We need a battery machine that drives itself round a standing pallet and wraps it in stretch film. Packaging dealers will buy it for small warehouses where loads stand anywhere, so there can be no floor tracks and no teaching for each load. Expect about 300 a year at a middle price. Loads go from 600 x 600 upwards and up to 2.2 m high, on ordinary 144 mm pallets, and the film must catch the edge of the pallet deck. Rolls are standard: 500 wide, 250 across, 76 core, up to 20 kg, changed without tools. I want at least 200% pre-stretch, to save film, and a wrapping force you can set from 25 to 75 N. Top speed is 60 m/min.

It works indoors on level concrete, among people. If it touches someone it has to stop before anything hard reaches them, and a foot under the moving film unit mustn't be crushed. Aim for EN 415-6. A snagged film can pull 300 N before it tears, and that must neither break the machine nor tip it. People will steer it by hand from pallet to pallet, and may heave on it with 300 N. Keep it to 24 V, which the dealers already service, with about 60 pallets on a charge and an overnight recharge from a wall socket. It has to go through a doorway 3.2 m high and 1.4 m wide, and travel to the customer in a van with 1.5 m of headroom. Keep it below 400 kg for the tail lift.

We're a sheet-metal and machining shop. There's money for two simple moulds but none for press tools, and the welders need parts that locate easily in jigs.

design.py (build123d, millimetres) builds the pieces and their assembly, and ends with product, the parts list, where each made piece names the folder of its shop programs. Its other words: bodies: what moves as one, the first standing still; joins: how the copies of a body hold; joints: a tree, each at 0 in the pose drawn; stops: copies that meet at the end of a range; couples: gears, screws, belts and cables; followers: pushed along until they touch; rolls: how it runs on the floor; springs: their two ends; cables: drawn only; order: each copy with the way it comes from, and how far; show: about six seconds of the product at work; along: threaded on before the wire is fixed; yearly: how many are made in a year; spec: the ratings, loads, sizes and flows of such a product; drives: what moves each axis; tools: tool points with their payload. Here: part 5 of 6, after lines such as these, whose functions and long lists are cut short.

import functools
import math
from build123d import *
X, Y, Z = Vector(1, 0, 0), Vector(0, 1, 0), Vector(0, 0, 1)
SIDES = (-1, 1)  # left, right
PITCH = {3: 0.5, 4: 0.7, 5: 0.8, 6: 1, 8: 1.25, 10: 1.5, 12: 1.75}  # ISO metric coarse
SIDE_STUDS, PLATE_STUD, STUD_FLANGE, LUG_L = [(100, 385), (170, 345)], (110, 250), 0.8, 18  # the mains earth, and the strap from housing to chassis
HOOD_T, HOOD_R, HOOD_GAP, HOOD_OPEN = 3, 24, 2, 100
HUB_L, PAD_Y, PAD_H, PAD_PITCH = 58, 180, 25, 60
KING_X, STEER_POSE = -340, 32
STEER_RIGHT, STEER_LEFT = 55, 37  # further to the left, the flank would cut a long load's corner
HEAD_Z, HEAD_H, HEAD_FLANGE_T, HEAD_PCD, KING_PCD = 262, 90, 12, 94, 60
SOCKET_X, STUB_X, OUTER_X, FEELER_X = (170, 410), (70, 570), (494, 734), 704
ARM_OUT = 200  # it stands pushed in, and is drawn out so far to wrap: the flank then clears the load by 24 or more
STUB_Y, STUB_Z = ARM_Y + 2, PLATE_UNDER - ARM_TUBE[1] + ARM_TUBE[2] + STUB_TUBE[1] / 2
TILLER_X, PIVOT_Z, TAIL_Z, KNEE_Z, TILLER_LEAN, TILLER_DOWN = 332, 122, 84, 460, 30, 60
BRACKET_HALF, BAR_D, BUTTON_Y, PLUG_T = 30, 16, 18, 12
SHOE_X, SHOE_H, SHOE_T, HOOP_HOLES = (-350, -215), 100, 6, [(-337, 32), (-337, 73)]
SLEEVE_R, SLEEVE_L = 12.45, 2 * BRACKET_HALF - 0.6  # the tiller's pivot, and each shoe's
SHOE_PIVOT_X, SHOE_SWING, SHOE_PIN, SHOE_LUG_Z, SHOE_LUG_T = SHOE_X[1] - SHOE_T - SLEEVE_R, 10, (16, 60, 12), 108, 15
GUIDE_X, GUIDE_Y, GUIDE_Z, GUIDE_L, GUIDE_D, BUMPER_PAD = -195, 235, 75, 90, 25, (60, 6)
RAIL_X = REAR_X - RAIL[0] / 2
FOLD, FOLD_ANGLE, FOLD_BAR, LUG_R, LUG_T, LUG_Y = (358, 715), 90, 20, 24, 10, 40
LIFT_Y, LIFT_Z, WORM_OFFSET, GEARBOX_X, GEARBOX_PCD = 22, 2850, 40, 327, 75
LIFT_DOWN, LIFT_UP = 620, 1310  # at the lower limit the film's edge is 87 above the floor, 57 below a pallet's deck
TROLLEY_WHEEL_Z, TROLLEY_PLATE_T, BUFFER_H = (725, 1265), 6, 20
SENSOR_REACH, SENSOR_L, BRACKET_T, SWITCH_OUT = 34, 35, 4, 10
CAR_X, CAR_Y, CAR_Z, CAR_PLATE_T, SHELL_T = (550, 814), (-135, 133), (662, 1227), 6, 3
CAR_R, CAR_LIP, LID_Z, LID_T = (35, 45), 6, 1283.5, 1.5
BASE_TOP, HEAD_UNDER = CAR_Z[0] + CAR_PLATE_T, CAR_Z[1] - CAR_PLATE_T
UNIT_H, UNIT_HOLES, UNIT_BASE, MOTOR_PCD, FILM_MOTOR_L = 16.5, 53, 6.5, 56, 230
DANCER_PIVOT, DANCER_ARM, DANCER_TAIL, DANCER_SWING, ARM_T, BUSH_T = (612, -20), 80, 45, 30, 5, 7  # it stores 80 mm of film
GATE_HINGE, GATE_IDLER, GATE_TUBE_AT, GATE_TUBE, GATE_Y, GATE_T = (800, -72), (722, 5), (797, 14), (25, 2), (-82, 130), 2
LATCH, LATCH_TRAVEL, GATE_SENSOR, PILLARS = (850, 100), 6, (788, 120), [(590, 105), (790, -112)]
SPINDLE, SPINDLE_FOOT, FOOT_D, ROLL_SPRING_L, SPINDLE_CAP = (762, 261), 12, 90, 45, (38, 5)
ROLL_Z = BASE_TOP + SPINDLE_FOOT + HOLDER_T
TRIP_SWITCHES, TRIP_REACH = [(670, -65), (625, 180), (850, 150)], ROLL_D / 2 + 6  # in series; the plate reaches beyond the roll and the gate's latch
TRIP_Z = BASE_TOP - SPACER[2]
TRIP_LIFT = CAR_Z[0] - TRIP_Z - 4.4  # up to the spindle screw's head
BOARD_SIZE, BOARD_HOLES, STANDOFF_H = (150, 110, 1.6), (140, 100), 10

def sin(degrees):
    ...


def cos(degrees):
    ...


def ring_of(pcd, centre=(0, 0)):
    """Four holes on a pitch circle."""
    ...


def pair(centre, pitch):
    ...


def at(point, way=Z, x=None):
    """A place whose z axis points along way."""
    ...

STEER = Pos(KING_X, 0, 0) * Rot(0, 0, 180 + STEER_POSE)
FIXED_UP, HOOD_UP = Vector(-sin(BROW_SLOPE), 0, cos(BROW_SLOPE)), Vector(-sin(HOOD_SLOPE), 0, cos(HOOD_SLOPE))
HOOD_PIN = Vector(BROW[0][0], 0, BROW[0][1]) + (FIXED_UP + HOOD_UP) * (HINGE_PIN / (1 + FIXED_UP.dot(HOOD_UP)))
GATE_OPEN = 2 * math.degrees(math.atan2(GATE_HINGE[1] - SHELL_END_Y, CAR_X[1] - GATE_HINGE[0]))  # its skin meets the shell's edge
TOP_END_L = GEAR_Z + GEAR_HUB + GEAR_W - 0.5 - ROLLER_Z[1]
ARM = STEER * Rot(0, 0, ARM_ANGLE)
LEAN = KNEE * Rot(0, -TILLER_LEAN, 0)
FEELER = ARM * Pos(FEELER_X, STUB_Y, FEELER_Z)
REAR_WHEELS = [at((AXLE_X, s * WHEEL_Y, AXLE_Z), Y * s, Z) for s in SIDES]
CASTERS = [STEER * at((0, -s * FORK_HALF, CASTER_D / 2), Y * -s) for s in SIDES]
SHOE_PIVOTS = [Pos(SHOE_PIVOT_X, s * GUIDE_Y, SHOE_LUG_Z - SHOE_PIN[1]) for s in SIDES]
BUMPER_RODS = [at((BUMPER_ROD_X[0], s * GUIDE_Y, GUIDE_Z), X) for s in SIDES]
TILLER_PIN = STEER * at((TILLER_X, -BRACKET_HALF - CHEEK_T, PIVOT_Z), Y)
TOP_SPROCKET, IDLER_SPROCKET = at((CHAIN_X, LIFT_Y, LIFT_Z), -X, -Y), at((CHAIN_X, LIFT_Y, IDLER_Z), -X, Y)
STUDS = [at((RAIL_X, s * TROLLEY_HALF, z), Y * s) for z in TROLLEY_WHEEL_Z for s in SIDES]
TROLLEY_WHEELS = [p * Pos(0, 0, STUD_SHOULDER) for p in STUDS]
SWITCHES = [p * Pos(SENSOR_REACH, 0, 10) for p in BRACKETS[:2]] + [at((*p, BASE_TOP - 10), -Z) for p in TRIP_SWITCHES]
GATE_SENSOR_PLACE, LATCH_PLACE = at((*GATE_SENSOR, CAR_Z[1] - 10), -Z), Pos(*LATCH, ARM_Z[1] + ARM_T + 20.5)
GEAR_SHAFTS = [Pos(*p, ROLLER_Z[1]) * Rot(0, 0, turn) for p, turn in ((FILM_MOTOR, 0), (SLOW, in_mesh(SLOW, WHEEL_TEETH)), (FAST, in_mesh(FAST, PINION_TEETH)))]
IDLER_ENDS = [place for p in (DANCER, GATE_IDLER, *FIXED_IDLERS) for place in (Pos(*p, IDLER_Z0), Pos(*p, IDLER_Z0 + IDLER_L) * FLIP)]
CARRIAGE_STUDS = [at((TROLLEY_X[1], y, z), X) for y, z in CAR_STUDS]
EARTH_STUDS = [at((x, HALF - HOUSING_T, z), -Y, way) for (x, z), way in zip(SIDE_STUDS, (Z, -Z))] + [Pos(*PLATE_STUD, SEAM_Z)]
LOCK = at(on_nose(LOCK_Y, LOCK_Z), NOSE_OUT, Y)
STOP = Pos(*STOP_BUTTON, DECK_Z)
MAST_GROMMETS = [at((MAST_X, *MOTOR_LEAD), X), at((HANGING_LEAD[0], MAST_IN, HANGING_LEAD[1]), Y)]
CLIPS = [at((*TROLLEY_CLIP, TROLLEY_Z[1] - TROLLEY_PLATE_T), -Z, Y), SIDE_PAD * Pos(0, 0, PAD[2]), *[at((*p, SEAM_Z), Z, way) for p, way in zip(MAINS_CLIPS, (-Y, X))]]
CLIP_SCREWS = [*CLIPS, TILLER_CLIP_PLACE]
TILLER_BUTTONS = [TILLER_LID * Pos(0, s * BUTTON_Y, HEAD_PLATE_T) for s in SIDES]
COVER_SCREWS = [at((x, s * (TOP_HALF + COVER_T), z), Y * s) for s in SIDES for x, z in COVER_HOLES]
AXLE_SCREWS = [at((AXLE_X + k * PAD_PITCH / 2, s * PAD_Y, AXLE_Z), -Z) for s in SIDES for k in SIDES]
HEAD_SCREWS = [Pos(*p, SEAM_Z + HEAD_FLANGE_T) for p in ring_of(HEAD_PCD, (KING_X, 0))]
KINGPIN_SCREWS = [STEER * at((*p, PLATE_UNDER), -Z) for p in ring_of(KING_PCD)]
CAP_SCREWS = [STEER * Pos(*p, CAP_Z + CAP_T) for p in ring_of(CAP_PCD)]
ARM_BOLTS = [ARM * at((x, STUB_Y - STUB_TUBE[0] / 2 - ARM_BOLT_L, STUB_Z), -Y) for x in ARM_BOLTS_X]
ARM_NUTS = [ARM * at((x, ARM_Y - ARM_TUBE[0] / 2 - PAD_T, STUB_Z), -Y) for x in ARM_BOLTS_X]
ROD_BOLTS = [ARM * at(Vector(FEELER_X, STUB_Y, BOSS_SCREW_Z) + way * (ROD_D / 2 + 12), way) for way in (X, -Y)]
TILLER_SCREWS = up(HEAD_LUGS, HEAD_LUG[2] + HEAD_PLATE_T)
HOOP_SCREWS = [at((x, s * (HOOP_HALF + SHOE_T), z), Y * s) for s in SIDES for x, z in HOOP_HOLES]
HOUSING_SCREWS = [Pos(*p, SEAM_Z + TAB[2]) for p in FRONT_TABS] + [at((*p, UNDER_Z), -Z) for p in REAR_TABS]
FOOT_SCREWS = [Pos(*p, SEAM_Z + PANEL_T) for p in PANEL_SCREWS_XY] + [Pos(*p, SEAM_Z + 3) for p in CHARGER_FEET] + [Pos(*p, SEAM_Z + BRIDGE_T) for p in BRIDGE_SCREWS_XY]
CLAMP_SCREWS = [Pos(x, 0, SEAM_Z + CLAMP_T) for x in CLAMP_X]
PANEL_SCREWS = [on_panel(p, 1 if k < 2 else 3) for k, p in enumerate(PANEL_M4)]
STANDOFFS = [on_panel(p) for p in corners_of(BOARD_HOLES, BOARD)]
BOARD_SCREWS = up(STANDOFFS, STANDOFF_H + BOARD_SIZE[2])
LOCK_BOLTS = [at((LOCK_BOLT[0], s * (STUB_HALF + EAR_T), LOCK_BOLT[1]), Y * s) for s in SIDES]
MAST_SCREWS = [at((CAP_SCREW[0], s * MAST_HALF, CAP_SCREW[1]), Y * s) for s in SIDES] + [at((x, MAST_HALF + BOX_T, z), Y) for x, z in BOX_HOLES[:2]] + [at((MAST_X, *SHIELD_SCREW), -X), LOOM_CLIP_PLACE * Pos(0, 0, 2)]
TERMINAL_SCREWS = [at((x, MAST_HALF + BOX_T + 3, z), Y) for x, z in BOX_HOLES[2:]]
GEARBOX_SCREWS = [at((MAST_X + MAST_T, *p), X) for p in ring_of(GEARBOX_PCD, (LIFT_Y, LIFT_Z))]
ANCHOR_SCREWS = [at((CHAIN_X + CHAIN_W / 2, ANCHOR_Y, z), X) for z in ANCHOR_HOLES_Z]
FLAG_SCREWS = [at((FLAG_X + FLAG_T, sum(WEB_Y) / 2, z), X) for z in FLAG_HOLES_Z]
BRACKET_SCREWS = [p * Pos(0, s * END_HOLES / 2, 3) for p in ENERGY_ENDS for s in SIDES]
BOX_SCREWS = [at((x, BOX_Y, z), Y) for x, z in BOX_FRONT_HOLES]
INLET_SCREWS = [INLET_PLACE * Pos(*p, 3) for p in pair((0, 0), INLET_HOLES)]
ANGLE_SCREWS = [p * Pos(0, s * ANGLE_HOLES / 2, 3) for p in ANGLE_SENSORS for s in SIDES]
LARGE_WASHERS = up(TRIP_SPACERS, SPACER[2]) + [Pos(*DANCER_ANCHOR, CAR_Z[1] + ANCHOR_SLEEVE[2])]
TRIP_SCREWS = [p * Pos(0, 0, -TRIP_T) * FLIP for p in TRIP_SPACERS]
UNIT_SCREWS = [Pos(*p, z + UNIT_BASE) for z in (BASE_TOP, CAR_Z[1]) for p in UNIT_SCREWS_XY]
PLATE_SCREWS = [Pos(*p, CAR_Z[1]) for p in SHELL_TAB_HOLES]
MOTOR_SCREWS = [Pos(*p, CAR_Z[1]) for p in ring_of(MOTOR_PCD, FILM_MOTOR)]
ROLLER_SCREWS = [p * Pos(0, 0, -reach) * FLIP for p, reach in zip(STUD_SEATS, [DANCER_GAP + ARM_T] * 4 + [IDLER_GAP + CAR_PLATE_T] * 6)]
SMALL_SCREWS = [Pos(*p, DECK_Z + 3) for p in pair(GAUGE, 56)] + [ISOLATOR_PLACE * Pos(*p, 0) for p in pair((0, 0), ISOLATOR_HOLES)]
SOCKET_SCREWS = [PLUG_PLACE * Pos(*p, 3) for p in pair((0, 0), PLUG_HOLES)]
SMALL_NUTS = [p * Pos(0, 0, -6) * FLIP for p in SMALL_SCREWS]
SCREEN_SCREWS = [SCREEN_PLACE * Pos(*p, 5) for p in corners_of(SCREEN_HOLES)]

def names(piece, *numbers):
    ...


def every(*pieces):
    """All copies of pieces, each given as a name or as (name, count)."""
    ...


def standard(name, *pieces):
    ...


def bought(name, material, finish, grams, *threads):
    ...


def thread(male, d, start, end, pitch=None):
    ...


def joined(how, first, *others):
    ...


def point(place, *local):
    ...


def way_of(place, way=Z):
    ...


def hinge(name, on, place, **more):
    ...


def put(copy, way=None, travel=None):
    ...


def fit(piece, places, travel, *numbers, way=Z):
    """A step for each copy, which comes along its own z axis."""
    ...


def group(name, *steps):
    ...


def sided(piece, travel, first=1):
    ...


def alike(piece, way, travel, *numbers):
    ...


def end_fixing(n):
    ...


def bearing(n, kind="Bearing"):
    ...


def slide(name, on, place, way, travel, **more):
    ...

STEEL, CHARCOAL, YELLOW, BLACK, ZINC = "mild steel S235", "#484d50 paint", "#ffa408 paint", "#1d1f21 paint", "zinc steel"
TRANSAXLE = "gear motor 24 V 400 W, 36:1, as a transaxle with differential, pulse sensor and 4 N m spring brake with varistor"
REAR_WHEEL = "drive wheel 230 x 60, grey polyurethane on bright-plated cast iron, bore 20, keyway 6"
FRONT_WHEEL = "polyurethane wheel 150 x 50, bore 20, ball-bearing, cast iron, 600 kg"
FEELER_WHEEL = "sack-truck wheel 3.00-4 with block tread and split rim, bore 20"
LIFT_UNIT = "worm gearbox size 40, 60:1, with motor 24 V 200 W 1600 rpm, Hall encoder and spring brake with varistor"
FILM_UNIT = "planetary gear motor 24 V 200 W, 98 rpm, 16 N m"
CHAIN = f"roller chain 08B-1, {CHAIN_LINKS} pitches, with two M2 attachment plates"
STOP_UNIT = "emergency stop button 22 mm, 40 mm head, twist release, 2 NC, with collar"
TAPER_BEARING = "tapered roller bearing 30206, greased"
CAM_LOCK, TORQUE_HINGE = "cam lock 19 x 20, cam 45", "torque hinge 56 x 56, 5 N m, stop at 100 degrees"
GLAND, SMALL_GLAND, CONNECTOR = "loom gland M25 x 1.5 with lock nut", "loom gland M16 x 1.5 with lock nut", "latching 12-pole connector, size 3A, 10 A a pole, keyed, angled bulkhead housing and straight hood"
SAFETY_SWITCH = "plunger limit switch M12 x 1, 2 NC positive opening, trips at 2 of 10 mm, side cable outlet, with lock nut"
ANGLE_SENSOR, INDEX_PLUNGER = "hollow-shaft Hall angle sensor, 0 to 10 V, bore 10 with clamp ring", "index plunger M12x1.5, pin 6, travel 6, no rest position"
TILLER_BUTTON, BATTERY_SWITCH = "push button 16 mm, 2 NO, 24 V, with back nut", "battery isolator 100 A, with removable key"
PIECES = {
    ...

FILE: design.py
    **standard("ISO4762 M8x35", "Axle screw"),
    **standard("ISO7380 M4x8", "Tiller screw", "Bracket screw"),
    **standard("ISO7380 M4x10", "Photocell screw"),
    **standard("ISO7380 M4x12", "Small screw", "Screen screw"),
    **standard("ISO7380 M4x25", "Hub screw"),
    **standard("ISO7380 M5x10", "Lid screw"),
    **standard("ISO7380 M5x12", "Gear screw"),
    **standard("ISO7380 M5x16", "Deck hinge screw"),
    **standard("ISO7380 M5x20", "Hood hinge screw"),
    **standard("ISO7380 M6x8", "Clip screw"),
    **standard("ISO7380 M6x10", "Cover screw"),
    **standard("ISO7380 M6x12", "Roller screw", "Mast screw", "Box screw"),
    **standard("ISO7380 M6x16", "Terminal screw", "Sprocket screw"),
    **standard("ISO7380 M6x25", "Hoop screw"),
    **standard("ISO7380 M6x35", "Trip screw"),
    **standard("ISO7380 M8x16", "End screw"),
    **standard("ISO7380 M8x20", "Spindle screw"),
    **standard("ISO4017 M6x50", "Jack screw"),
    **standard("ISO4017 M8x12", "Rod bolt"),
    **standard("ISO4017 M10x20", "Lock bolt"),
    **standard("ISO4017 M10x35", "Arm bolt"),
    **standard("ISO4017 M12x65", "Idler bolt"),
    **standard("ISO10511 M4", "Small nut"),
    **standard("ISO7040 M5", "Hinge nut", "Earth nut"),
    **standard("ISO7040 M6", "Trip nut"),
    **standard("ISO7040 M12", "Idler nut"),
    **standard("ISO7089 M6", "Clip washer"),
    **standard("ISO7089 M12", "Idler washer"),
    **standard("ISO7089 M20", "Roll washer"),
    **standard("ISO4032 M10", "Arm nut"),
    **standard("ISO4035 M12x1.5", "Latch nut"),
    **standard("BEARING 6001", "Bearing inner ring", "Bearing outer ring"),
    **standard("BEARING 6900", "Idler bearing inner ring", "Idler bearing outer ring"),
    "Shoe screw": bought("ISO 7379 shoulder screw, shoulder 16 x 60, thread M12", "alloy steel 12.9", "blackened steel", 140, thread(True, SHOE_PIN[2], (0, 0, SHOE_PIN[1] + 4), (0, 0, SHOE_PIN[1] + 18))),
    "Large washer": bought("large washer ISO 7093 M6", "steel", ZINC, 2.8),
    "Transaxle": bought(TRANSAXLE, "aluminium A380", "aluminium", 6500),
    "Traction motor": bought(TRANSAXLE, "steel", BLACK, 5200),
    "Traction brake": bought(TRANSAXLE, "steel", ZINC, 900),
    "Half shaft": bought(TRANSAXLE, "steel", "steel", 560, thread(False, 8, (0, 0, HUB_L - 0.5), (0, 0, HUB_L - 22.5))),
    "Wheel key": bought("parallel key DIN 6885 A 6 x 6 x 40", "steel C45", "steel", 11),
    "Lift key": bought("parallel key DIN 6885 A 6 x 6 x 20", "steel C45", "steel", 5),
    "Gear key": bought("parallel key DIN 6885 A 5 x 5 x 20", "steel C45", "steel", 4),
    "Rear wheel": bought(REAR_WHEEL, "cast iron", ZINC, 4300),
    "Rear tread": bought(REAR_WHEEL, "polyurethane", "#6e7173 plastic", 720),
    "Front wheel": bought(FRONT_WHEEL, "cast iron", "grey paint", 1779),
    "Front tread": bought(FRONT_WHEEL, "polyurethane", "#45484a plastic", 264),
    "Front wheel bearings": bought(FRONT_WHEEL, "bearing steel", "steel", 246),
    "Feeler rim": bought(FEELER_WHEEL, STEEL, "#ff6a0a paint", 814),
    "Feeler tyre": bought(FEELER_WHEEL, "rubber", "black rubber", 1080),
    "Feeler bearings": bought(FEELER_WHEEL, "bearing steel", "steel", 242),
    "Taper bearing cup": bought(TAPER_BEARING, "bearing steel 100Cr6", "ground steel", 76),
    "Taper bearing cone": bought(TAPER_BEARING, "bearing steel 100Cr6", "ground steel", 154),
    "Head bearing outer ring": bought("ball bearing 6206-2RS, 30 x 62 x 16", "bearing steel 100Cr6", "ground steel", 130),
    "Head bearing inner ring": bought("ball bearing 6206-2RS, 30 x 62 x 16", "bearing steel 100Cr6", "ground steel", 70),
    "Head seal": bought("rotary shaft seal 38 x 62 x 7, type A, nbr", "rubber NBR", "black rubber", 22),
    "Flange bearing": bought("oval flange bearing unit KFL002, bore 15", "zinc", "aluminium", 70),
    "Flange bearing ring": bought("oval flange bearing unit KFL002, bore 15", "bearing steel 100Cr6", "steel", 22),
    "Tiller button": bought(TILLER_BUTTON, "stainless steel 304", "stainless steel", 18, thread(True, 16, (0, 0, 0), (0, 0, -14), 1)),
    "Tiller button nut": bought(TILLER_BUTTON, "brass", "nickel", 3, thread(False, 16, (0, 0, 0), (0, 0, 3), 1)),
    "Start button": bought("push button 22 mm, 1 NO, 24 V", "PA6", "green plastic", 30, thread(True, 22, (0, 0, 0), (0, 0, -14), 1.5)),
    "Release button": bought("push button 22 mm, 2 NO, 24 V", "PA6", "blue plastic", 38, thread(True, 22, (0, 0, 0), (0, 0, -14), 1.5)),
    "Sounder": bought("flashing buzzer 22 mm, 24 V 20 mA, 85 dB", "PC", "#ff8a00 plastic", 22, thread(True, 22, (0, 0, 0), (0, 0, -14), 1.5)),
    "Key switch": bought("key switch 22 mm, 1 NO, 24 V", "PA6", "black plastic", 45, thread(True, 22, (0, 0, 0), (0, 0, -14), 1.5)),
    "Button nut": bought("fixing ring M22 x 1.5", "PA6", "grey plastic", 4, thread(False, 22, (0, 0, 0), (0, 0, 6), 1.5)),
    "Stop button body": bought(STOP_UNIT, "PA6", "#ffa020 plastic", 40, thread(True, 22, (0, 0, 0), (0, 0, -14), 1.5)),
    "Stop button head": bought(STOP_UNIT, "PA6", "#e03010 plastic", 14),
    "Stop button nut": bought(STOP_UNIT, "PA6", "grey plastic", 4, thread(False, 22, (0, 0, 0), (0, 0, 6), 1.5)),
    "Stop button contacts": bought(STOP_UNIT, "PA6", "grey plastic", 28),
    "Sensor": bought("inductive proximity switch M12 x 1, short, 4 mm, 24 V, with lock nut", "brass", "nickel", 35, thread(True, 12, (0, 0, 0), (0, 0, -10), 1)),
    "Gate sensor": bought("fail-safe inductive switch M12 x 1, 4 mm, two safety outputs, with lock nut", "brass", "nickel", 35, thread(True, 12, (0, 0, 0), (0, 0, -10), 1)),
    "Safety switch": bought(SAFETY_SWITCH, "brass", "nickel", 32, thread(True, 12, (0, 0, 0), (0, 0, -10), 1)),
    "Switch plunger": bought(SAFETY_SWITCH, "stainless steel 304", "stainless steel", 4),
    "Angle sensor": bought(ANGLE_SENSOR, "PA6", "black plastic", 16),
    "Angle sensor rotor": bought(ANGLE_SENSOR, "aluminium 6061-T6", "aluminium", 5),
    "Latch body": bought(INDEX_PLUNGER, "steel", ZINC, 16, thread(True, 12, (0, 0, -1), (0, 0, -20), 1.5)),
    "Latch knob": bought(INDEX_PLUNGER, "PA6", "black plastic", 16),
    "Isolator": bought(BATTERY_SWITCH, "PA6", "black plastic", 130),
    "Isolator key": bought(BATTERY_SWITCH, "PA6", "red plastic", 8),
    "Mains inlet": bought("appliance inlet IEC 60320 C14, earthed, with 5 A fuse, screwed", "PA6", "black plastic", 20),
    "Inlet boot": bought("insulating boot for a fused IEC inlet", "rubber", "black rubber", 10),
    "Earth stud": bought("weld stud ISO 13918 PT M5 x 12", STEEL, "steel", 2, thread(True, 5, (0, 0, STUD_FLANGE), (0, 0, 12))),
    "Earth lug": bought("crimp ring terminal M5, 1.5 mm2", "copper", "nickel", 1.5),
    "Terminal boot": bought("rubber boot for an M8 battery terminal", "rubber", "black rubber", 5),
    "Energy chain end": bought("end bracket of an energy chain 22 x 15, R60, 1300 long", "PA6", "black plastic", 6),
    "Battery": bought("sealed lead-acid battery 12 V 110 Ah, M8 terminals", "ABS", "#2a2c2e plastic", 33000),
    "Peg buffer": bought("hollow polyurethane buffer 60 x 20 x 40, 80 Shore A", "polyurethane rubber", "black rubber", 120),
    "Buffer": bought("rubber buffer 25 x 20, one stud M6 x 18", "rubber", "black rubber", 22, thread(True, 6, (0, 0, 0), (0, 0, -18))),
    "Charger": bought("battery charger 24 V 15 A, class II, with fused mains inlet and drive-inhibit contact", "aluminium", "aluminium", 1600),
    "DIN rail": bought("top-hat rail EN 60715 35 x 7.5", "steel", ZINC, 90),
    "PLC": bought("compact PLC 24 V, 14 inputs (4 counting), 10 outputs in two groups, 2 analogue inputs and 4 analogue outputs 0 to 10 V, rail clip", "PC-ABS", "#c9cbc8 plastic", 420),
    "Safety relay": bought("configurable safety relay 24 V, eight two-channel inputs, four safety outputs, feedback and status lines, rail clip", "PA6", "#f0c400 plastic", 240),
    "Brake relay": bought("force-guided relay 24 V, 3 NO and 1 NC, 6 A, in a socket with rail clip", "PA6", "grey plastic", 70),
    "Terminal strip": bought("rail terminal blocks, 12 x 4 ways, rail clip", "PA6", "grey plastic", 130),
    "Traction controller": bought("DC motor controller 24 V 50 A with precharge, enable input, 0 to 10 V speed input and brake output", "aluminium", "black plastic", 520),
    "Contactor": bought("DC contactor 24 V 100 A, with mirror contact", "PA6", "black plastic", 350),
    "Main fuse": bought("fuse holder with 80 A strip fuse", "PA6", "black plastic", 70),
    "Branch fuses": bought("fuse box with blade fuses of 5, 20 and 35 A", "PA6", "black plastic", 60),
    "Standoff": bought("hexagon standoff M3 x 10, male-female", "brass", "brass", 2, thread(True, 3, (0, 0, 0), (0, 0, -6)), thread(False, 3, (0, 0, STANDOFF_H), (0, 0, 2))),
    "Spring sleeve": bought("steel spacer 6.4 x 10 x 25", "steel", ZINC, 9.1),
    "Trip spacer": bought("steel spacer 6.4 x 10 x 20", "steel", ZINC, 7.3),
    "Pillar": bought("hexagon standoff M5 x 55, male-female", "steel", ZINC, 23, thread(True, 5, (0, 0, 0), (0, 0, -6)), thread(False, 5, (0, 0, LID_Z - LID_T - CAR_Z[1]), (0, 0, LID_Z - LID_T - CAR_Z[1] - 12))),
    "Battery gauge": bought("battery gauge 24 V, panel mount", "ABS", "black plastic", 30),
    "Cable gland": bought(GLAND, "PA6", "black plastic", 18, thread(True, 25, (0, 0, 0), (0, 0, -11), 1.5)),
    "Gland nut": bought(GLAND, "PA6", "black plastic", 4, thread(False, 25, (0, 0, 0), (0, 0, 5), 1.5)),
    "Hanging gland": bought(SMALL_GLAND, "PA6", "black plastic", 8, thread(True, 16, (0, 0, 0), (0, 0, -11), 1.5)),
    "Hanging gland nut": bought(SMALL_GLAND, "PA6", "black plastic", 2, thread(False, 16, (0, 0, 0), (0, 0, 5), 1.5)),
    "Trunking": bought("self-adhesive mini trunking 25 x 16, 750 long", "PVC", "grey plastic", 80),
    "Hinge fixed leaf": bought(TORQUE_HINGE, "zinc", BLACK, 110),
    "Hinge moving leaf": bought(TORQUE_HINGE, "zinc", BLACK, 75),
    "Lock barrel": bought(CAM_LOCK, "zinc", BLACK, 21, thread(True, 19, (0, 0, 0), (0, 0, -20), 1)),
    "Lock plug": bought(CAM_LOCK, "zinc", BLACK, 16),
    "Lock cam": bought(CAM_LOCK, "steel", ZINC, 12),
    "Lock nut": bought(CAM_LOCK, "steel", ZINC, 3, thread(False, 19, (0, 0, 0), (0, 0, 3), 1)),
    "Cable clip": bought("nylon loop clip for 8 mm cable, M6", "PA6", "black plastic", 2),
    "Loom clip": bought("nylon loop clip for 14 mm cable, M6", "PA6", "black plastic", 3),
    "Tiller clip": bought("nylon loop clip for 5 mm cable, M6", "PA6", "black plastic", 1),
    "Loom grommet": bought("open grommet, bore 16, hole 24, sheet 4", "rubber", "black rubber", 3),
    "Box grommet": bought("open grommet, bore 8, hole 14, sheet 5", "rubber", "black rubber", 1),
    "Nose grommet": bought("open grommet, bore 14, hole 20, sheet 10", "rubber", "black rubber", 3),
    "Head grommet": bought("open grommet, bore 14, hole 20, sheet 6", "rubber", "black rubber", 2),
    "Axle grommet": bought("open grommet, bore 46, hole 54, sheet 10", "rubber", "black rubber", 11),
    "Tiller grommet": bought("open grommet, bore 6, hole 12, sheet 3", "rubber", "black rubber", 1),
    "Trolley grommet": bought("open grommet, bore 8, hole 14, sheet 5", "rubber", "black rubber", 1),
    "Motor grommet": bought("open grommet, bore 14, hole 20, sheet 3", "rubber", "black rubber", 2),
    "Box terminals": bought("double-deck terminal block, 36 ways, for 24 V, screw fixing", "PA6", "grey plastic", 90),
    "Lift gearbox": bought(LIFT_UNIT, "aluminium A380", "#9a9ea1 paint", 2300, *[thread(False, 6, (*p, 0), (*p, 14)) for p in ring_of(GEARBOX_PCD)]),
    "Lift motor": bought(LIFT_UNIT, "steel", "#33363b paint", 2600),
    "Lift brake": bought(LIFT_UNIT, "aluminium A380", "#7b7f82 paint", 800),
    "Lift output": bought(LIFT_UNIT, "steel C45", "steel", 450, thread(False, 6, (0, 0, -3.1), (0, 0, 12.9))),
    "Drive sprocket": bought("sprocket 08B-1, 15 teeth, bore 18, keyway 6", "steel C45", "steel", 350),
    "Idler sprocket": bought("idler sprocket 08B-1, 15 teeth, with ball bearing, bore 12", "steel C45", "steel", 160),
    "Idler sprocket ring": bought("idler sprocket 08B-1, 15 teeth, with ball bearing, bore 12", "bearing steel 100Cr6", "steel", 13),
    "Chain": bought(CHAIN, "steel", "steel", 3200),
    "Chain attachment": bought(CHAIN, "steel", "steel", 4),
    "Touch screen": bought("touch screen 7 inch, 24 V", "ABS", "black plastic", 600),
    "Film motor": bought(FILM_UNIT, "steel", BLACK, 3900, *[thread(False, 5, (*p, 0), (*p, -12)) for p in ring_of(MOTOR_PCD)]),
    "Film motor shaft": bought(FILM_UNIT, "steel C45", "steel", 130, thread(False, 5, (0, 0, TOP_END_L), (0, 0, TOP_END_L - 14))),
    "Photocell": bought("diffuse photocell 24 V, 2 m range", "ABS", "black plastic", 50, *[thread(False, 4, (*p, 0), (*p, 10)) for p in pair((0, 0), 34)]),
    "Carriage socket": bought(CONNECTOR, "aluminium A380", BLACK, 90),
    "Carriage plug": bought(CONNECTOR, "aluminium A380", BLACK, 110),
    "Film roll": {**bought("stretch film roll 500 x 250, 76 mm core", "LDPE", "#dfe5e8 plastic", 18000), "prop": True},
}
PIECES["Tiller foot"]["threads"] = [thread(True, 10, (0, 0, 2.5), (0, 0, 16))]
PIECES["Tiller plug"]["threads"] = [thread(False, 10, (0, 0, 0), (0, 0, PLUG_T))]

WHEEL_NAMES = ("left wheel", "right wheel")
CASTER_NAMES = ("left front wheel", "right front wheel")
SHOE_NAMES, ROD_NAMES, SWITCH_NAMES = ("left shoe", "right shoe"), ("left rod", "right rod"), ("left switch", "right switch", "trip switch", "side trip switch", "rear trip switch")
IDLER_NAMES = ("dancer roller", "gate roller", "lead-in roller", "exit roller", "rear exit roller")
FOOT_STUDS, TOP_STUDS = every(("Dancer stud", 2), ("Idler stud", 3)), every(("Dancer top stud", 2), ("Idler top stud", 3))
BODIES = {
    "frame": names("Top plate"),
    **{name: [f"{p}-{n}" for p in ("Half shaft", "Wheel key", "Rear wheel", "Rear tread", "End washer", "End screw")] for n, name in enumerate(WHEEL_NAMES, 1)},
    "steering": every("Steering plate", "Skirt", ("Fork cheek", 2), "Axle spacer", ("Tiller cheek", 2), ("Stop bar", 2), "Front axle", ("Front wheel bearings", 2), "Kingpin", ("Kingpin screw", 4), "Bearing spacer", "Kingpin cap", ("Cap screw", 4), "Taper bearing cone", "Head bearing inner ring", "Arm socket", "Clamp pad", ("Arm bolt", 2), ("Arm nut", 2), "Tiller pin", "Tiller spring", "Tiller clip")
    + ["Stop peg-3", "Post-1", "High post-1", "Angle sensor rotor-2", "Clip washer-5", "Clip screw-5"] + names("End washer", 3, 4, 6) + names("End screw", 3, 4, 6),
    **{name: names("Front wheel", n) + names("Front tread", n) for n, name in enumerate(CASTER_NAMES, 1)},
    "feeler arm": every("Arm stub", "Outer arm", ("Arm cap", 2), "Feeler boss", "Feeler rod", ("Rod bolt", 2), "Feeler bearings") + ["End washer-5", "End screw-5"],
    "feeler wheel": every("Feeler rim", "Feeler tyre"),
    "tiller": every("Tiller leg", "Tiller grommet", "Tiller shaft", "Head floor", "Tiller head", ("Head lug", 2), "Head lid", ("Tiller screw", 2), ("Grip", 2), ("Tiller button", 2), ("Tiller button nut", 2), "Tiller plug", "Tiller foot", "Pivot sleeve", "Spring eye"),
    **{name: names(name.capitalize()) + names("Pivot sleeve", n + 1) + names("Hoop clamp", n) + names("Hoop screw", 2 * n - 1, 2 * n) for n, name in enumerate(SHOE_NAMES, 1)},
    **{name: names("Bumper rod", n) + names("Bumper pad", n) for n, name in enumerate(ROD_NAMES, 1)},
    **{name: names("Switch plunger", n) for n, name in enumerate(SWITCH_NAMES, 1)},
    "hood": every("Hood", ("Hood pad", 2), ("Hinge moving leaf", 2), ("Hood hinge screw", 4), ("Hinge nut", 4), "Lock barrel", "Lock nut"),
    "hood lock": every("Lock plug", "Lock cam"),
    "stop button": names("Stop button head"),
    "left lock bolt": names("Lock bolt", 1),
    "right lock bolt": names("Lock bolt", 2),

    "mast": every("Mast", "Upper doubler", "Lifting bar", ("Upper rail", 2), ("Upper lug", 2), ("Lock plate", 2), "Mast cap", ("Screw pad", 12), ("Mast screw", 6), "Cable shield", "Shield post", "Loom clip", ("Motor grommet", 2), ("Trunking", 3), "End pad", "Energy chain end", ("Bracket screw", 2))
    + every("Lift gearbox", "Lift motor", "Lift brake", ("Gearbox screw", 4), "Idler sprocket ring", "Idler spacer", "Guard spacer", "Chain guard", "Idler bolt", "Idler washer", "Idler nut", "Jack screw", "Chain")
    + every("Box back", "Box front", ("Box screw", 4), ("Screen pad", 2), "Box terminals", ("Terminal screw", 2), ("Box grommet", 2), "Hanging gland", "Hanging gland nut", "Touch screen", ("Screen screw", 4), "Start button", "Key switch", "Release button", "Sounder", ("Button nut", 4))
    + names("Rail tie", 2) + names("Buffer", 4) + names("Sensor bracket", 3, 4) + names("Sensor", 1, 2) + names("Cable gland", 2) + names("Gland nut", 2),
    "drive sprocket": every("Lift output", "Lift key", "Drive sprocket", "Sprocket washer", "Sprocket screw"),
    "idler sprocket": names("Idler sprocket"),
    "lift": every("Trolley", "Trolley grommet", "Trolley foot", "Trolley head", ("Carriage pad", 2), ("Carriage stud", 2), "Chain web", "Chain anchor", "Limit flag", ("Flag screw", 2), ("Chain attachment", 2), ("Anchor screw", 4), ("Trolley stud", 4), ("Bearing inner ring", 4), "Clip washer", "Clip screw")
    + every("Carriage base", "Carriage shell", "Carriage head", "Head grommet", ("Carriage screw", 2), ("Plate screw", 3), ("Flange bearing", 4), ("Unit screw", 8), "Film motor", ("Motor screw", 4), ("Idler stud", 3), ("Idler top stud", 3), ("Dancer bush", 4), "Dancer spring", "Spring screw", "Spring sleeve")
    + every("Angle sensor", ("Angle screw", 2), "Gate sensor", "Latch body", "Latch nut", ("Pillar", 2), "Cover band", "Cover lid", ("Lid screw", 2), "Photocell", ("Photocell screw", 2), "Carriage socket", "Carriage plug")
    + every("Spindle foot", "Spindle", ("Spindle screw", 2), "Roll spring", "Spindle cap")
    + names("Tapped tab", 3, 4, 5) + names("Idler bearing inner ring", *range(5, 11)) + names("Roller screw", *range(5, 11)) + names("Socket screw", 1, 2) + names("Bracket screw", 3, 4)
    + names("Safety switch", 3, 4, 5) + ["Cable clip-1", "End pad-2", "Energy chain end-2", "Large washer-5"],
    **{f"trolley wheel {n}": names("Trolley wheel", n) + names("Bearing outer ring", n) for n in (1, 2, 3, 4)},
    "trip plate": every("Trip plate", ("Trip spacer", 4), ("Trip screw", 4), ("Large washer", 4), ("Trip nut", 4)),
    "film motor": every("Film motor shaft", "Gear key", "Motor gear", "Gear washer", "Gear screw"),
    **{name: [f"{p}-{n}" for p in ("Roller tube", "Roller sleeve", "Roller top end", "Roller foot end")] + [f"{p}-{n + 1}" for p in ("Gear key", "Gear washer", "Gear screw")] + names("Flange bearing ring", n, n + 2) + gear for n, name, gear in ((1, "slow roller", every("Gear wheel", "Gear hub", ("Hub screw", 4))), (2, "fast roller", ["Pinion-1"]))},
    "dancer": every(("Dancer arm", 2), "Dancer shaft", "Dancer pin", "Dancer stud", "Dancer top stud", ("Roller screw", 2), ("Idler bearing inner ring", 2), "Angle sensor rotor"),
    "gate": every("Gate plate", "Lower gate plate", "Gate skin", "Gate tube", "Gate shaft") + ["Dancer stud-2", "Dancer top stud-2"] + names("Roller screw", 3, 4) + names("Idler bearing inner ring", 3, 4),
    "gate latch": names("Latch knob"),
    **{name: names("Idler tube", n) + names("Idler plug", 2 * n - 1, 2 * n) + names("Idler bearing outer ring", 2 * n - 1, 2 * n) for n, name in enumerate(IDLER_NAMES, 1)},
    "film roll": every("Film roll", "Core holder", "Core sleeve", "Core guide", "Roll washer"),
}

# Welds are MIG fillets, stitched along sheet; the covers' seams are ground flush.
# Screws in tapped steel take thread lock. The pins of tiller and shoes, the bumper's rods and the gears are greased
JOINS = [
    *joined("weld", "Top plate-1", *every("Tub", ("Side plate", 2), ("Nose rib", 2), ("Hanger", 2), ("Stop peg", 2), "Lock keeper", "Mast stub"), "High post-2", "Earth stud-3"),
    *joined("weld", "Tub-1", *every(("Side plate", 2), ("Hanger", 2), ("Battery stop", 4), "Ballast", ("Sensor bracket", 2), ("Bumper guide", 2), ("Shoe lug", 2))),
    *[[f"{a}-{n}", f"{b}-{n}", "weld"] for n in (1, 2) for a, b in (("Hanger", "Axle foot"), ("Bumper rod", "Bumper pad"))],
    *[[a, b, "weld"] for a, b in (("Housing side-1", "Tab-1"), ("Switch side-1", "Tab-2"), ("Left shoe-1", "Pivot sleeve-2"), ("Right shoe-1", "Pivot sleeve-3"))],
    *joined("weld", "Mast stub-1", *every("Doubler", ("Lower rail", 2), ("Lower lug", 2), ("Ear", 2))),
    *joined("weld", "Rail tie-1", *names("Lower rail", 1, 2)),
    *joined("weld", "Fold stop-1", *names("Lower lug", 1, 2)),
    *joined("weld", "Steering plate-1", *every("Skirt", ("Fork cheek", 2), ("Tiller cheek", 2), "Arm socket", "High post"), "Stop peg-3", "Post-1"),
    *joined("weld", "Axle spacer-1", *names("Fork cheek", 1, 2)),
    *[[bar, cheek, "weld"] for bar in names("Stop bar", 1, 2) for cheek in names("Tiller cheek", 1, 2)],
    *joined("weld", "Arm socket-1", "Clamp pad-1"),
    *joined("weld", "Outer arm-1", *every("Arm stub", ("Arm cap", 2), "Feeler boss")),
    *joined("weld", "Tiller leg-1", *every("Tiller shaft", "Tiller plug", "Pivot sleeve", "Spring eye")),
    *joined("weld", "Tiller shaft-1", *every("Head floor", ("Grip", 2))),
    *joined("weld", "Tiller head-1", *every("Head floor", ("Head lug", 2), ("Grip", 2))),
    *joined("weld", "Switch side-1", "Screw pad-13", *names("Earth stud", 1, 2)),
    *joined("weld", "Deck-1", *every("Housing side", "Switch side", ("Tapped tab", 2), ("Hinge pad", 2))),
    *joined("weld", "Mast-1", *every(("Upper rail", 2), ("Upper lug", 2), ("Lock plate", 2), "Upper doubler", "Lifting bar", "End pad"), *names("Sensor bracket", 3, 4), *names("Screw pad", 3, 4, 5, 6, 7)),
    *joined("weld", "Upper doubler-1", "Screw pad-8", *names("Upper lug", 1, 2)),
    *joined("weld", "Doubler-1", *names("Lower lug", 1, 2)),
    *joined("weld", "Cable shield-1", "Shield post-1"),
    *joined("weld", "Mast cap-1", *names("Screw pad", 1, 2)),
    *joined("weld", "Rail tie-2", *names("Upper rail", 1, 2)),
    *joined("weld", "Box front-1", *names("Screen pad", 1, 2)),
    *joined("weld", "Box back-1", *names("Screw pad", 9, 10, 11, 12)),
    *joined("weld", "Trolley-1", *every("Trolley foot", "Trolley head", ("Trolley stud", 4), ("Carriage pad", 2), ("Carriage stud", 2))),
    *joined("weld", "Carriage base-1", "Spindle foot-1"),
    *joined("weld", "Chain web-1", "Trolley-1", "Trolley head-1", "Chain anchor-1"),
    *joined("weld", "Limit flag-1", "End pad-2"),
    *joined("weld", "Carriage shell-1", "Carriage base-1", *names("Tapped tab", 3, 4, 5)),
    *joined("weld", "Cover band-1", "Cover lid-1"),
    *joined("weld", "Dancer shaft-1", *names("Dancer arm", 1, 2)),
    *joined("weld", "Dancer arm-2", "Dancer pin-1"),
    *[[plate, other, "weld"] for plate in every("Gate plate", "Lower gate plate") for other in every("Gate skin", "Gate tube", "Gate shaft")],
    *joined("press", "Head housing-1", "Taper bearing cup-1", "Head bearing outer ring-1", "Head seal-1"),
    *joined("press", "Kingpin-1", "Taper bearing cone-1"),
    *[[f"Bearing {ring} ring-{n}", f"Trolley {seat}-{n}", "press"] for n in (1, 2, 3, 4) for ring, seat in (("inner", "stud"), ("outer", "wheel"))],
    *[[f"Idler bearing inner ring-{2 * n - 1}", stud, "press"] for n, stud in enumerate(FOOT_STUDS, 1)],
    *[[f"Idler bearing outer ring-{n}", f"Idler plug-{n}", "press"] for n in range(1, 11)],
    *[[f"Idler plug-{n}", f"Idler tube-{(n + 1) // 2}", "glue"] for n in range(1, 11)],
    *joined("press", "Carriage base-1", *names("Dancer bush", 1, 3)),
    *joined("press", "Carriage head-1", *names("Dancer bush", 2, 4)),
    *[[f"Roller tube-{n}", f"Roller {end} end-{n}", "press"] for n in (1, 2) for end in ("top", "foot")],
    *[[f"Roller sleeve-{n}", f"Roller tube-{n}", "overmould"] for n in (1, 2)],
    *[[f"Terminal boot-{n}", f"Battery-{(n + 1) // 2}", "press"] for n in (1, 2, 3, 4)],
    *joined("clamp", "Angle sensor rotor-1", "Dancer shaft-1"),
    *joined("clamp", "Angle sensor rotor-2", "Kingpin cap-1"),
    *joined("press", "Mains inlet-1", "Inlet boot-1"),
    *joined("press", "Stop peg-2", "Peg buffer-1"),
    *joined("glue", "Hood-1", *names("Hood pad", 1, 2)),
    *joined("glue", "Mast-1", *names("Trunking", 1, 2, 3)),
    *joined("clamp", "DIN rail-1", "PLC-1", "Safety relay-1", "Terminal strip-1", *names("Brake relay", 1, 2)),
    *joined("rests", "Core holder-1", "Film roll-1"),
    *joined("rests", "Tub-1", "Battery-1", "Battery-2"),  # between four stops, under the clamp's buffers
]

UNSCREWED = 360 * 22 / PITCH[10]
ROD_TRAVEL = (SLEEVE_R + SHOE_T + BUMPER_PAD[0] / 2 * sin(SHOE_SWING)) / cos(SHOE_SWING) - SLEEVE_R - SHOE_T
JOINTS = [
    *[hinge(name, "frame", at(p.position, -Y)) for name, p in zip(WHEEL_NAMES, REAR_WHEELS)],
    hinge("steering", "frame", Pos(KING_X, 0, HEAD_Z), range=[-STEER_RIGHT - STEER_POSE, STEER_LEFT - STEER_POSE], holds_by="load"),  # the pallet pushes it against its spring, which returns it to the buffer
    *[hinge(name, "steering", at(p.position, way_of(CASTERS[0]))) for name, p in zip(CASTER_NAMES, CASTERS)],
    slide("feeler arm", "steering", ARM * Pos(SOCKET_X[1], STUB_Y, STUB_Z), X, ARM_OUT, holds_by=["Arm bolt-1", "Arm stub-1"], comes_out=True),
    hinge("feeler wheel", "feeler arm", FEELER),
    hinge("tiller", "steering", TILLER_PIN, range=[0, TILLER_DOWN]),
    *[hinge(name, "frame", p, range=[-SHOE_SWING, SHOE_SWING]) for name, p in zip(SHOE_NAMES, SHOE_PIVOTS)],
    *[slide(name, "frame", p, Z, ROD_TRAVEL) for name, p in zip(ROD_NAMES, BUMPER_RODS)],
    *[slide(name, on, p, -Z, SWITCH_OUT) for name, on, p in zip(SWITCH_NAMES, ["frame"] * 2 + ["lift"] * 3, SWITCHES)],
    hinge("hood", "frame", at(HOOD_PIN, Y), range=[0, HOOD_OPEN], after={"hood lock": 90, "tiller": TILLER_DOWN}, holds_by=["Hinge fixed leaf-1", "Hinge moving leaf-1"]),
    hinge("hood lock", "hood", LOCK, range=[0, 90], holds_by=["Lock barrel-1", "Lock plug-1"]),
    {"name": "stop button", "type": "slide", "on": "frame", "moves": "stop button", "at": point(STOP), "axis": [0, 0, -1], "range": [0, 5], "holds_by": ["Stop button body-1", "Stop button head-1"]},
    *[{"name": name, "type": "screw", "on": "mast", "moves": name, "at": point(p), "axis": way_of(p), "pitch": PITCH[10], "range": [0, UNSCREWED], "comes_out": True} for name, p in zip(("left lock bolt", "right lock bolt"), LOCK_BOLTS)],
    hinge("mast", "frame", at((FOLD[0], 0, FOLD[1]), -Y), range=[0, FOLD_ANGLE], after={"left lock bolt": UNSCREWED, "right lock bolt": UNSCREWED, "tiller": TILLER_DOWN}),  # for shipping: a hoist holds the lifting bar before the bolts come out, with the trolley on the upper rails
    {"name": "lift", "type": "slide", "on": "mast", "moves": "lift", "at": [RAIL_X, 0, TROLLEY_WHEEL_Z[0]], "axis": [0, 0, 1], "range": [-LIFT_DOWN, LIFT_UP]},
    hinge("drive sprocket", "mast", TOP_SPROCKET),
    hinge("idler sprocket", "mast", IDLER_SPROCKET),
    *[hinge(f"trolley wheel {n}", "lift", p) for n, p in enumerate(TROLLEY_WHEELS, 1)],
    *[hinge(name, "lift", p) for name, p in zip(("film motor", "slow roller", "fast roller"), GEAR_SHAFTS)],
    hinge("dancer", "lift", Pos(*DANCER_PIVOT, BASE_TOP), range=[0, DANCER_SWING]),
    slide("trip plate", "lift", Pos(*TRIP_SWITCHES[0], TRIP_Z), Z, TRIP_LIFT, holds_by="hand"),
    slide("gate latch", "lift", LATCH_PLACE, Z, LATCH_TRAVEL, holds_by=["Latch body-1", "Latch knob-1"]),
    hinge("gate", "lift", at((*GATE_HINGE, BASE_TOP), -Z), range=[0, GATE_OPEN], after={"gate latch": LATCH_TRAVEL}, holds_by="hand"),
    *[hinge(name, on, p) for name, on, p in zip(IDLER_NAMES, ("dancer", "gate", "lift", "lift", "lift"), IDLER_ENDS[::2])],
    hinge("film roll", "lift", Pos(*SPINDLE, ROLL_Z)),
]

STOPS = [
    {"joint": joint, "at": value, "between": [a, b]}
    for joint, value, a, b in (
        ("steering", -STEER_RIGHT - STEER_POSE, "Stop peg-3", "Stop peg-1"),
        ("steering", STEER_LEFT - STEER_POSE, "Stop peg-3", "Peg buffer-1"),
        ("tiller", 0, "Tiller leg-1", "Stop bar-1"),
        ("tiller", TILLER_DOWN, "Tiller leg-1", "Stop bar-2"),
        *[(name, s * SHOE_SWING, f"{name.capitalize()}-1", f"Shoe lug-{n}") for n, name in enumerate(SHOE_NAMES, 1) for s in SIDES],
        ("hood", 0, "Hood-1", "Top plate-1"),
        ("hood", HOOD_OPEN, "Hinge moving leaf-1", "Hinge fixed leaf-1"),
        ("mast", 0, "Mast-1", "Mast stub-1"),
        ("mast", FOLD_ANGLE, "Upper lug-1", "Fold stop-1"),
        ("lift", -LIFT_DOWN, "Trolley foot-1", "Buffer-3"),
        ("lift", LIFT_UP, "Trolley head-1", "Buffer-4"),
        ("dancer", 0, "Dancer pin-1", "Carriage head-1"),
        ("dancer", DANCER_SWING, "Dancer pin-1", "Carriage head-1"),
        ("trip plate", 0, "Large washer-1", "Carriage base-1"),
        ("trip plate", TRIP_LIFT, "Trip plate-1", "Spindle screw-1"),
        ("gate", 0, "Lower gate plate-1", "Unit screw-2"),
        ("gate", GATE_OPEN, "Gate skin-1", "Carriage shell-1"),
    )
]

FORWARD, LEFT, OUT = way_of(STEER, X), way_of(STEER, Y), way_of(ARM, X)
RIGHT, ALONG = way_of(STEER, -Y), way_of(LEAN)


def free_roller(n):
    """An idler or dancer roller, with its plugs, bearings and studs."""
    steps = [put(f"Idler tube-{n}")]
    for end, way, studs in ((2 * n - 1, -Z, FOOT_STUDS), (2 * n, Z, TOP_STUDS)):
        steps += [put(f"Idler plug-{end}", way, 30), put(bearing(end, "Idler bearing"), way, 20), put(studs[n - 1], way, 30)]
    return group(IDLER_NAMES[n - 1], *steps)


def switch(n):
    return [f"Safety switch-{n}", f"Switch plunger-{n}"]


ORDER = [
    put("Top plate-1"), put("Tub-1", -Z, 40), put("Ballast-1", Y, 100), *sided("Side plate", 30), *alike("Nose rib", -Z, 60, 1, 2), *alike("Stop peg", -Z, 30, 1, 2), put("High post-2", -Z, 30), put("Lock keeper-1", Z, 20), put("Earth stud-3", Z, 20),
    *alike("Bumper guide", -X, 100, 1, 2), *alike("Shoe lug", -X, 20, 1, 2), *alike("Battery stop", Z, 260, 1, 2, 3), {"put": ["Battery stop-4"], "path": [[-20, 0, 5], [0, 0, 260]]}, *[{"put": [f"Sensor bracket-{k}"], "path": [[0, 0, 30], [0, -s * 40, 0], [0, 0, 240]]} for k, s in enumerate(SIDES, 1)],
    *alike("Hanger", -Z, 200, 1, 2), *alike("Axle foot", -Z, 120, 1, 2),
    group("stub", put("Mast stub-1"), put("Doubler-1", X, 140), *alike("Lower lug", -X, 40, 1, 2), *alike("Lower rail", X, 70, 1, 2), put("Rail tie-1", -Z, 30), put("Fold stop-1", -X, 40), *sided("Ear", 20)),
    put("@stub", X, 230),
    put("Buffer-3", Z, 560), put("Peg buffer-1", -Z, 60), put("Nose grommet-1", Z, 20), put("Axle grommet-1", Z, 20),
    put(every("Transaxle", "Traction motor", "Traction brake", ("Half shaft", 2)), -Z, 220), *fit("Axle screw", AXLE_SCREWS, 50),
    *alike("Wheel key", Z, 15, 1, 2),
    *[put([f"Rear wheel-{n}", f"Rear tread-{n}"], Y * s, 90) for n, s in enumerate(SIDES, 1)], *end_fixing(1), *end_fixing(2),

    group(
        "steering head", put("Head housing-1"), put("Taper bearing cup-1", -Z, 40),
        group("kingpin", put("Kingpin-1"), put("Head seal-1", Z, 100), put("Taper bearing cone-1", Z, 100)), put("@kingpin", -Z, 100),
        put("Bearing spacer-1", Z, 80), put(["Head bearing outer ring-1", "Head bearing inner ring-1"], Z, 30), put("Kingpin cap-1", Z, 20), *fit("Cap screw", CAP_SCREWS, 40),
    ),
    put("@steering head", Z, 100), *fit("Head screw", HEAD_SCREWS, 90),
    put("Sensor bridge-1", Z, 110), *fit("Foot screw", FOOT_SCREWS, 110, 5, 6), put(["Angle sensor-2", "Angle sensor rotor-2"], Z, 30), *fit("Angle screw", ANGLE_SCREWS, 30, 3, 4),
    group(
        "steering plate", put("Steering plate-1"), put("Stop peg-3", Z, 20), put("High post-1", Z, 20), put("Post-1", -Z, 20), *alike("Fork cheek", -Z, 20, 1, 2), put("Axle spacer-1", -Z, 50),
        *alike("Tiller cheek", -Z, 20, 1, 2), put("Stop bar-1", Z, 70), put("Stop bar-2", -Z, 50), put("Arm socket-1", -Z, 20), put("Clamp pad-1", -Z, 50), put("Skirt-1", -Z, 50),
        put("Front axle-1", LEFT, 260),
        *[put([f"Front wheel-{n}", f"Front tread-{n}", f"Front wheel bearings-{n}"], way, 80) for n, way in ((1, LEFT), (2, RIGHT))], *end_fixing(3), *end_fixing(4),
    ),
    {"put": ["@steering plate"], "path": [[0, 0, -44], [400 * v for v in FORWARD]]}, *fit("Kingpin screw", KINGPIN_SCREWS, 170), put("Steering spring-1", -Z, 230),
    group("outer arm", put("Outer arm-1"), put("Feeler boss-1", Z, 80), put("Arm cap-1", way_of(ARM, -X), 20), put("Arm cap-2", OUT, 20), put("Arm stub-1", -Z, 20)),
    put("@outer arm", OUT, 360), *fit("Arm nut", ARM_NUTS, 30), *fit("Arm bolt", ARM_BOLTS, 40),
    group("feeler", put("Feeler rod-1"), put(every("Feeler rim", "Feeler tyre", "Feeler bearings"), -Z, 90), *end_fixing(5)),
    put("@feeler", -Z, 270), *fit("Rod bolt", ROD_BOLTS, 30),
    group(
        "tiller", put("Tiller leg-1"), put("Pivot sleeve-1", LEFT, 60), put("Tiller plug-1", -Z, 20), put("Spring eye-1", way_of(STEER, -X), 20), put("Tiller shaft-1", ALONG, 30),
        put("Head floor-1", ALONG, 20), put("Tiller head-1", ALONG, 20), *alike("Head lug", ALONG, 20, 1, 2), put("Grip-1", LEFT, 30), put("Grip-2", RIGHT, 30),
        put("Tiller foot-1", -Z, 30), put("Tiller grommet-1", way_of(STEER, -X), 20),
        group("tiller lid", put("Head lid-1"), *fit("Tiller button", TILLER_BUTTONS, 40), *fit("Tiller button nut", TILLER_BUTTONS, 40, way=-Z)), put("@tiller lid", ALONG, 40), *fit("Tiller screw", TILLER_SCREWS, 20),
    ),
    put("@tiller", FORWARD, 120), put("Tiller pin-1", RIGHT, 90), *end_fixing(6), put("Tiller spring-1", -Z, 140),
    put("Tiller clip-1", Z, 20), *fit("Clip washer", CLIP_SCREWS, 20, 5), *fit("Clip screw", CLIP_SCREWS, 20, 5),

    *alike("Bumper spring", -X, 50, 1, 2),
    *[step for n, name in enumerate(ROD_NAMES, 1) for step in (group(name, put(f"Bumper rod-{n}"), put(f"Bumper pad-{n}", -X, 20)), put(f"@{name}", -X, 120))],
    group(
        "bumper", put("Hoop-1"), group("left shoe", put("Left shoe-1"), put("Pivot sleeve-2", -X, 20)), put("@left shoe", Z, 110), group("right shoe", put("Right shoe-1"), put("Pivot sleeve-3", -X, 20)), put("@right shoe", Z, 110),
        put("Hoop clamp-1", Y, 20), put("Hoop clamp-2", -Y, 20), *fit("Hoop screw", HOOP_SCREWS, 30),
    ),
    put("@bumper", -Z, 140), *alike("Shoe screw", -Z, 110, 1, 2),
    *[{"put": switch(n), "path": [[40, 0, 0], [0, -s * 60, 0], [0, 0, 260]]} for n, s in enumerate(SIDES, 1)],
    *sided("Side cover", 20), *fit("Cover screw", COVER_SCREWS, 20),

    *alike("Battery", Z, 260, 1, 2), *alike("Terminal boot", Z, 30, 1, 2, 3, 4),
    group("battery clamp", put("Battery clamp-1"), *alike("Buffer", -Z, 20, 1, 2)),
    put("@battery clamp", Z, 40), *fit("Clamp screw", CLAMP_SCREWS, 30), put("Charger-1", Z, 80), *fit("Foot screw", FOOT_SCREWS, 80, 3, 4),
    put("Earth lug-3", Z, 20), put("Earth nut-3", Z, 20), *fit("Cable clip", CLIPS, 20, 3, 4), *fit("Clip washer", CLIPS, 20, 3, 4), *fit("Clip screw", CLIPS, 20, 3, 4),
    group(
        "controls", put("Control plate-1"), put("Loom grommet-1", -X, 20), put("DIN rail-1", -X, 20), put("Traction controller-1", -X, 20), *alike("Contactor", -X, 20, 1, 2), put("Main fuse-1", -X, 20), put("Branch fuses-1", -X, 20), *fit("Panel screw", PANEL_SCREWS, 70),
        put("Terminal strip-1", -Y, 280), *alike("Brake relay", -Y, 220, 2, 1), put("Safety relay-1", -Y, 200), put("PLC-1", -Y, 150), *fit("Standoff", STANDOFFS, 20), put("Drive board-1", -X, 20), *fit("Board screw", BOARD_SCREWS, 20),
    ),
    {"put": ["@controls"], "path": [[-70, 0, 10], [0, 0, 480]]}, *fit("Foot screw", FOOT_SCREWS, 280, 1, 2),
    group(
        "housing", put("Deck-1"), put("Housing side-1", -Y, 20), put("Switch side-1", Y, 20), *alike("Tab", -Z, 20, 1, 2), *alike("Tapped tab", -Z, 20, 1, 2), *alike("Hinge pad", -FIXED_UP, 20, 1, 2), put("Screw pad-13", -Y, 20), *fit("Earth stud", EARTH_STUDS, 20, 1, 2),
        put(["Stop button body-1", "Stop button head-1"], Z, 30), put("Stop button nut-1", -Z, 30), put("Stop button contacts-1", -Z, 30),
        put("Battery gauge-1", Z, 30), *fit("Small screw", SMALL_SCREWS, 20, 1, 2), *fit("Small nut", SMALL_NUTS, 20, 1, 2), put("Cable gland-1", Z, 20), put("Gland nut-1", -Z, 20),
        put("Isolator-1", -Y, 30), *fit("Small screw", SMALL_SCREWS, 20, 3, 4), *fit("Small nut", SMALL_NUTS, 20, 3, 4), put("Isolator key-1", Y, 30), put("Mains inlet-1", Y, 40), *fit("Inlet screw", INLET_SCREWS, 20),
        put("Inlet boot-1", -Y, 40), *fit("Earth lug", EARTH_STUDS, 20, 1, 2), *fit("Earth nut", EARTH_STUDS, 20, 1, 2), put("Cable clip-2", -Y, 20), put("Clip washer-2", -Y, 20), put("Clip screw-2", -Y, 20),
    ),
    {"put": ["@housing"], "path": [[-100, 0, 0], [0, 0, 480]]}, *fit("Housing screw", HOUSING_SCREWS, 30),

    group(
        "mast", put("Mast-1"), put("Upper doubler-1", X, 140), *alike("Upper lug", -X, 30, 1, 2), *alike("Screw pad", X, 140, 8, 5, 6, 7, 3, 4), put("End pad-1", X, 100), *alike("Lock plate", X, 100, 1, 2), *alike("Sensor bracket", X, 100, 3, 4),
        *alike("Upper rail", X, 70, 1, 2), put("Rail tie-2", Z, 240), put("Lifting bar-1", X, 40),
        put("Buffer-4", -Z, 20), *[{"put": [c], "path": [[-12, 0, 0], [0, 50, 0], out]} for c, out in zip(names("Sensor", 1, 2), ([140, 0, 0], [0, 0, 140]))], *fit("Motor grommet", MAST_GROMMETS, 20, 1, way=-Z), put("Motor grommet-2", Y, 20),
        put("Trunking-1", X, 140), *[{"put": [c], "path": [[20, 30, 0], [120, 0, 0]]} for c in names("Trunking", 2, 3)],
        group("shield", put("Cable shield-1"), put("Shield post-1", -X, 20)), {"put": ["@shield"], "path": [[22, 0, 0], [0, -24, 0], [120, 0, 0]]}, put("Loom clip-1", Y, 20), *fit("Mast screw", MAST_SCREWS, 20, 5, 6),
        *[{"put": [c], "path": [[0, -50, 0], [100, 0, 0]]} for c in every("Energy chain end", ("Bracket screw", 2))],
        group(
            "trolley", put("Trolley-1"), *alike("Carriage pad", -X, 90, 1, 2), *fit("Carriage stud", CARRIAGE_STUDS, 20), *fit("Trolley stud", STUDS, 20), put("Trolley foot-1", -Z, 20), put("Trolley head-1", Z, 20), put("Chain web-1", -X, 90), put("Chain anchor-1", -X, 20),
            put("Trolley grommet-1", -Y, 20), put("Cable clip-1", -X, 90), *[{"put": [copy], "path": [[0, 0, -20], [-60, 0, 0]]} for copy in every("Clip washer", "Clip screw")],
            *[step for n, p in enumerate(STUDS, 1) for step in (group(f"wheel {n}", put(f"Trolley wheel-{n}"), put(bearing(n), way_of(p, -Z), 20)), put(f"@wheel {n}", way_of(p), 30))],
        ),
        put("@trolley", -Z, 880),
        put(every("Lift gearbox", "Lift motor", "Lift brake", "Lift output"), -X, 50), *fit("Gearbox screw", GEARBOX_SCREWS, 140), put("Lift key-1", -Y, 12), put("Drive sprocket-1", X, 140), put("Sprocket washer-1", X, 100), put("Sprocket screw-1", X, 100),
        put("Idler spacer-1", -Z, 80), put(["Idler sprocket-1", "Idler sprocket ring-1"], -Z, 100), put("Guard spacer-1", -Z, 70), {"put": ["Chain guard-1"], "path": [[31, 0, 0], [0, 0, -120]]}, put("Idler bolt-1", X, 160), put("Idler washer-1", -X, 30), put("Idler nut-1", -X, 30),
        {"put": ["Chain-1", *names("Chain attachment", 1, 2)], "in_place": "threaded"}, *fit("Anchor screw", ANCHOR_SCREWS, 120), {"put": ["Jack screw-1"], "path": [[0, 0, 60], [40, 0, 0], [0, 0, 450]]},
        group("flag", put("Limit flag-1"), put("End pad-2", -Y, 20), put("Energy chain end-2", -Y, 20), *fit("Bracket screw", BRACKET_SCREWS, 20, 3, 4)),
        {"put": ["@flag"], "path": [[0, 22.5, 0], [100, 0, 0]]}, *fit("Flag screw", FLAG_SCREWS, 100),
        group("mast cap", put("Mast cap-1"), *alike("Screw pad", -Z, 30, 1, 2)), put("@mast cap", Z, 60), *fit("Mast screw", MAST_SCREWS, 20, 1, 2),
        group("box", put("Box back-1"), *alike("Screw pad", Y, 20, 9, 10, 11, 12), put("Cable gland-2", -Z, 20), put("Gland nut-2", Z, 20), put("Hanging gland-1", Z, 20), put("Hanging gland nut-1", -Z, 20)),
        put("@box", Y, 20), put("Box terminals-1", Y, 110), *fit("Mast screw", MAST_SCREWS, 110, 3, 4), *fit("Terminal screw", TERMINAL_SCREWS, 110), *alike("Box grommet", Y, 110, 1, 2),
        group("box front", put("Box front-1"), *alike("Screen pad", -Y, 110, 1, 2), put("Touch screen-1", Y, 50), *fit("Screen screw", SCREEN_SCREWS, 20), put("Start button-1", Y, 50), put("Key switch-1", Y, 50), put("Release button-1", Y, 50), put("Sounder-1", Y, 50), *alike("Button nut", -Y, 110, 1, 2, 3, 4)),
        put("@box front", Y, 110), *fit("Box screw", BOX_SCREWS, 20),
    ),
    put("@mast", Z, 170), put("Mast pin-1", -Y, 120), *end_fixing(7), *fit("Lock bolt", LOCK_BOLTS, 30),

    group(
        "carriage", put("Carriage base-1"), put("Spindle foot-1", Z, 20), put("Carriage shell-1", Z, 20), *alike("Tapped tab", Z, 20, 3, 4, 5),
        *[put([f"Flange bearing-{n}", f"Flange bearing ring-{n}"], Z, 580) for n in (1, 2)], *fit("Unit screw", UNIT_SCREWS, 30, 1, 2, 3, 4), *alike("Dancer bush", Z, 580, 1, 3), *[put(switch(n), Z, 40) for n in (3, 4, 5)],
        put("Carriage socket-1", -X, 30), *fit("Socket screw", SOCKET_SCREWS, 40), put("Spindle-1", Z, 30), put("Spindle screw-1", -Z, 30),
        *[step for n in (3, 4, 5) for step in (free_roller(n), put(f"@{IDLER_NAMES[n - 1]}", Z, 580), *fit("Roller screw", ROLLER_SCREWS, 20, 2 * n - 1))],
        *alike("Trip spacer", -Z, 30, 1, 2, 3, 4), put("Trip plate-1", -Z, 30), *fit("Trip screw", TRIP_SCREWS, 40), *fit("Large washer", LARGE_WASHERS, 20, 1, 2, 3, 4), *fit("Trip nut", LARGE_WASHERS, 20, 1, 2, 4), {"put": ["Trip nut-3"], "path": [[0, 0, 30], [45, 0, 0], [0, 0, 560]]},
        group("dancer", put("Dancer shaft-1"), put("Dancer arm-1", -Z, 30), put("Dancer arm-2", Z, 40), put("Dancer pin-1", Z, 20), free_roller(1), put("@dancer roller", X, 60), *fit("Roller screw", ROLLER_SCREWS, 30, 1, 2)),
        put("@dancer", Z, 590),
        *[step for n in (1, 2) for step in (group(f"roller {n}", put(f"Roller tube-{n}"), put(f"Roller sleeve-{n}", Z, 530), put(f"Roller top end-{n}", Z, 40), put(f"Roller foot end-{n}", -Z, 40)), put(f"@roller {n}", Z, 600))],
        group("gate", put("Gate skin-1"), put("Lower gate plate-1", -Z, 20), put("Gate tube-1", -X, 60), put("Gate plate-1", Z, 20), put("Gate shaft-1", Z, 580), free_roller(2), put("@gate roller", -X, 60), *fit("Roller screw", ROLLER_SCREWS, 30, 3, 4)),
        put("@gate", Z, 620),
        group("carriage head", put("Carriage head-1"), *alike("Dancer bush", -Z, 20, 2, 4), put("Head grommet-1", Z, 20), put(["Film motor-1", "Film motor shaft-1"], -Z, 60), *fit("Motor screw", MOTOR_SCREWS, 50)),
        put("@carriage head", Z, 300), *fit("Plate screw", PLATE_SCREWS, 50), *fit("Roller screw", ROLLER_SCREWS, 50, 6, 8, 10),
        *[put([f"Flange bearing-{n}", f"Flange bearing ring-{n}"], Z, 60) for n in (3, 4)], *fit("Unit screw", UNIT_SCREWS, 50, 5, 6, 7, 8),
        put("Spring sleeve-1", Z, 50), put("Large washer-5", Z, 50), put("Spring screw-1", Z, 50), put("Dancer spring-1", -X, 50),
        put(["Angle sensor-1", "Angle sensor rotor-1"], Z, 50), *fit("Angle screw", ANGLE_SCREWS, 50, 1, 2), put("Gate sensor-1", Z, 60), put("Latch nut-1", Z, 30), put(["Latch body-1", "Latch knob-1"], Z, 40),
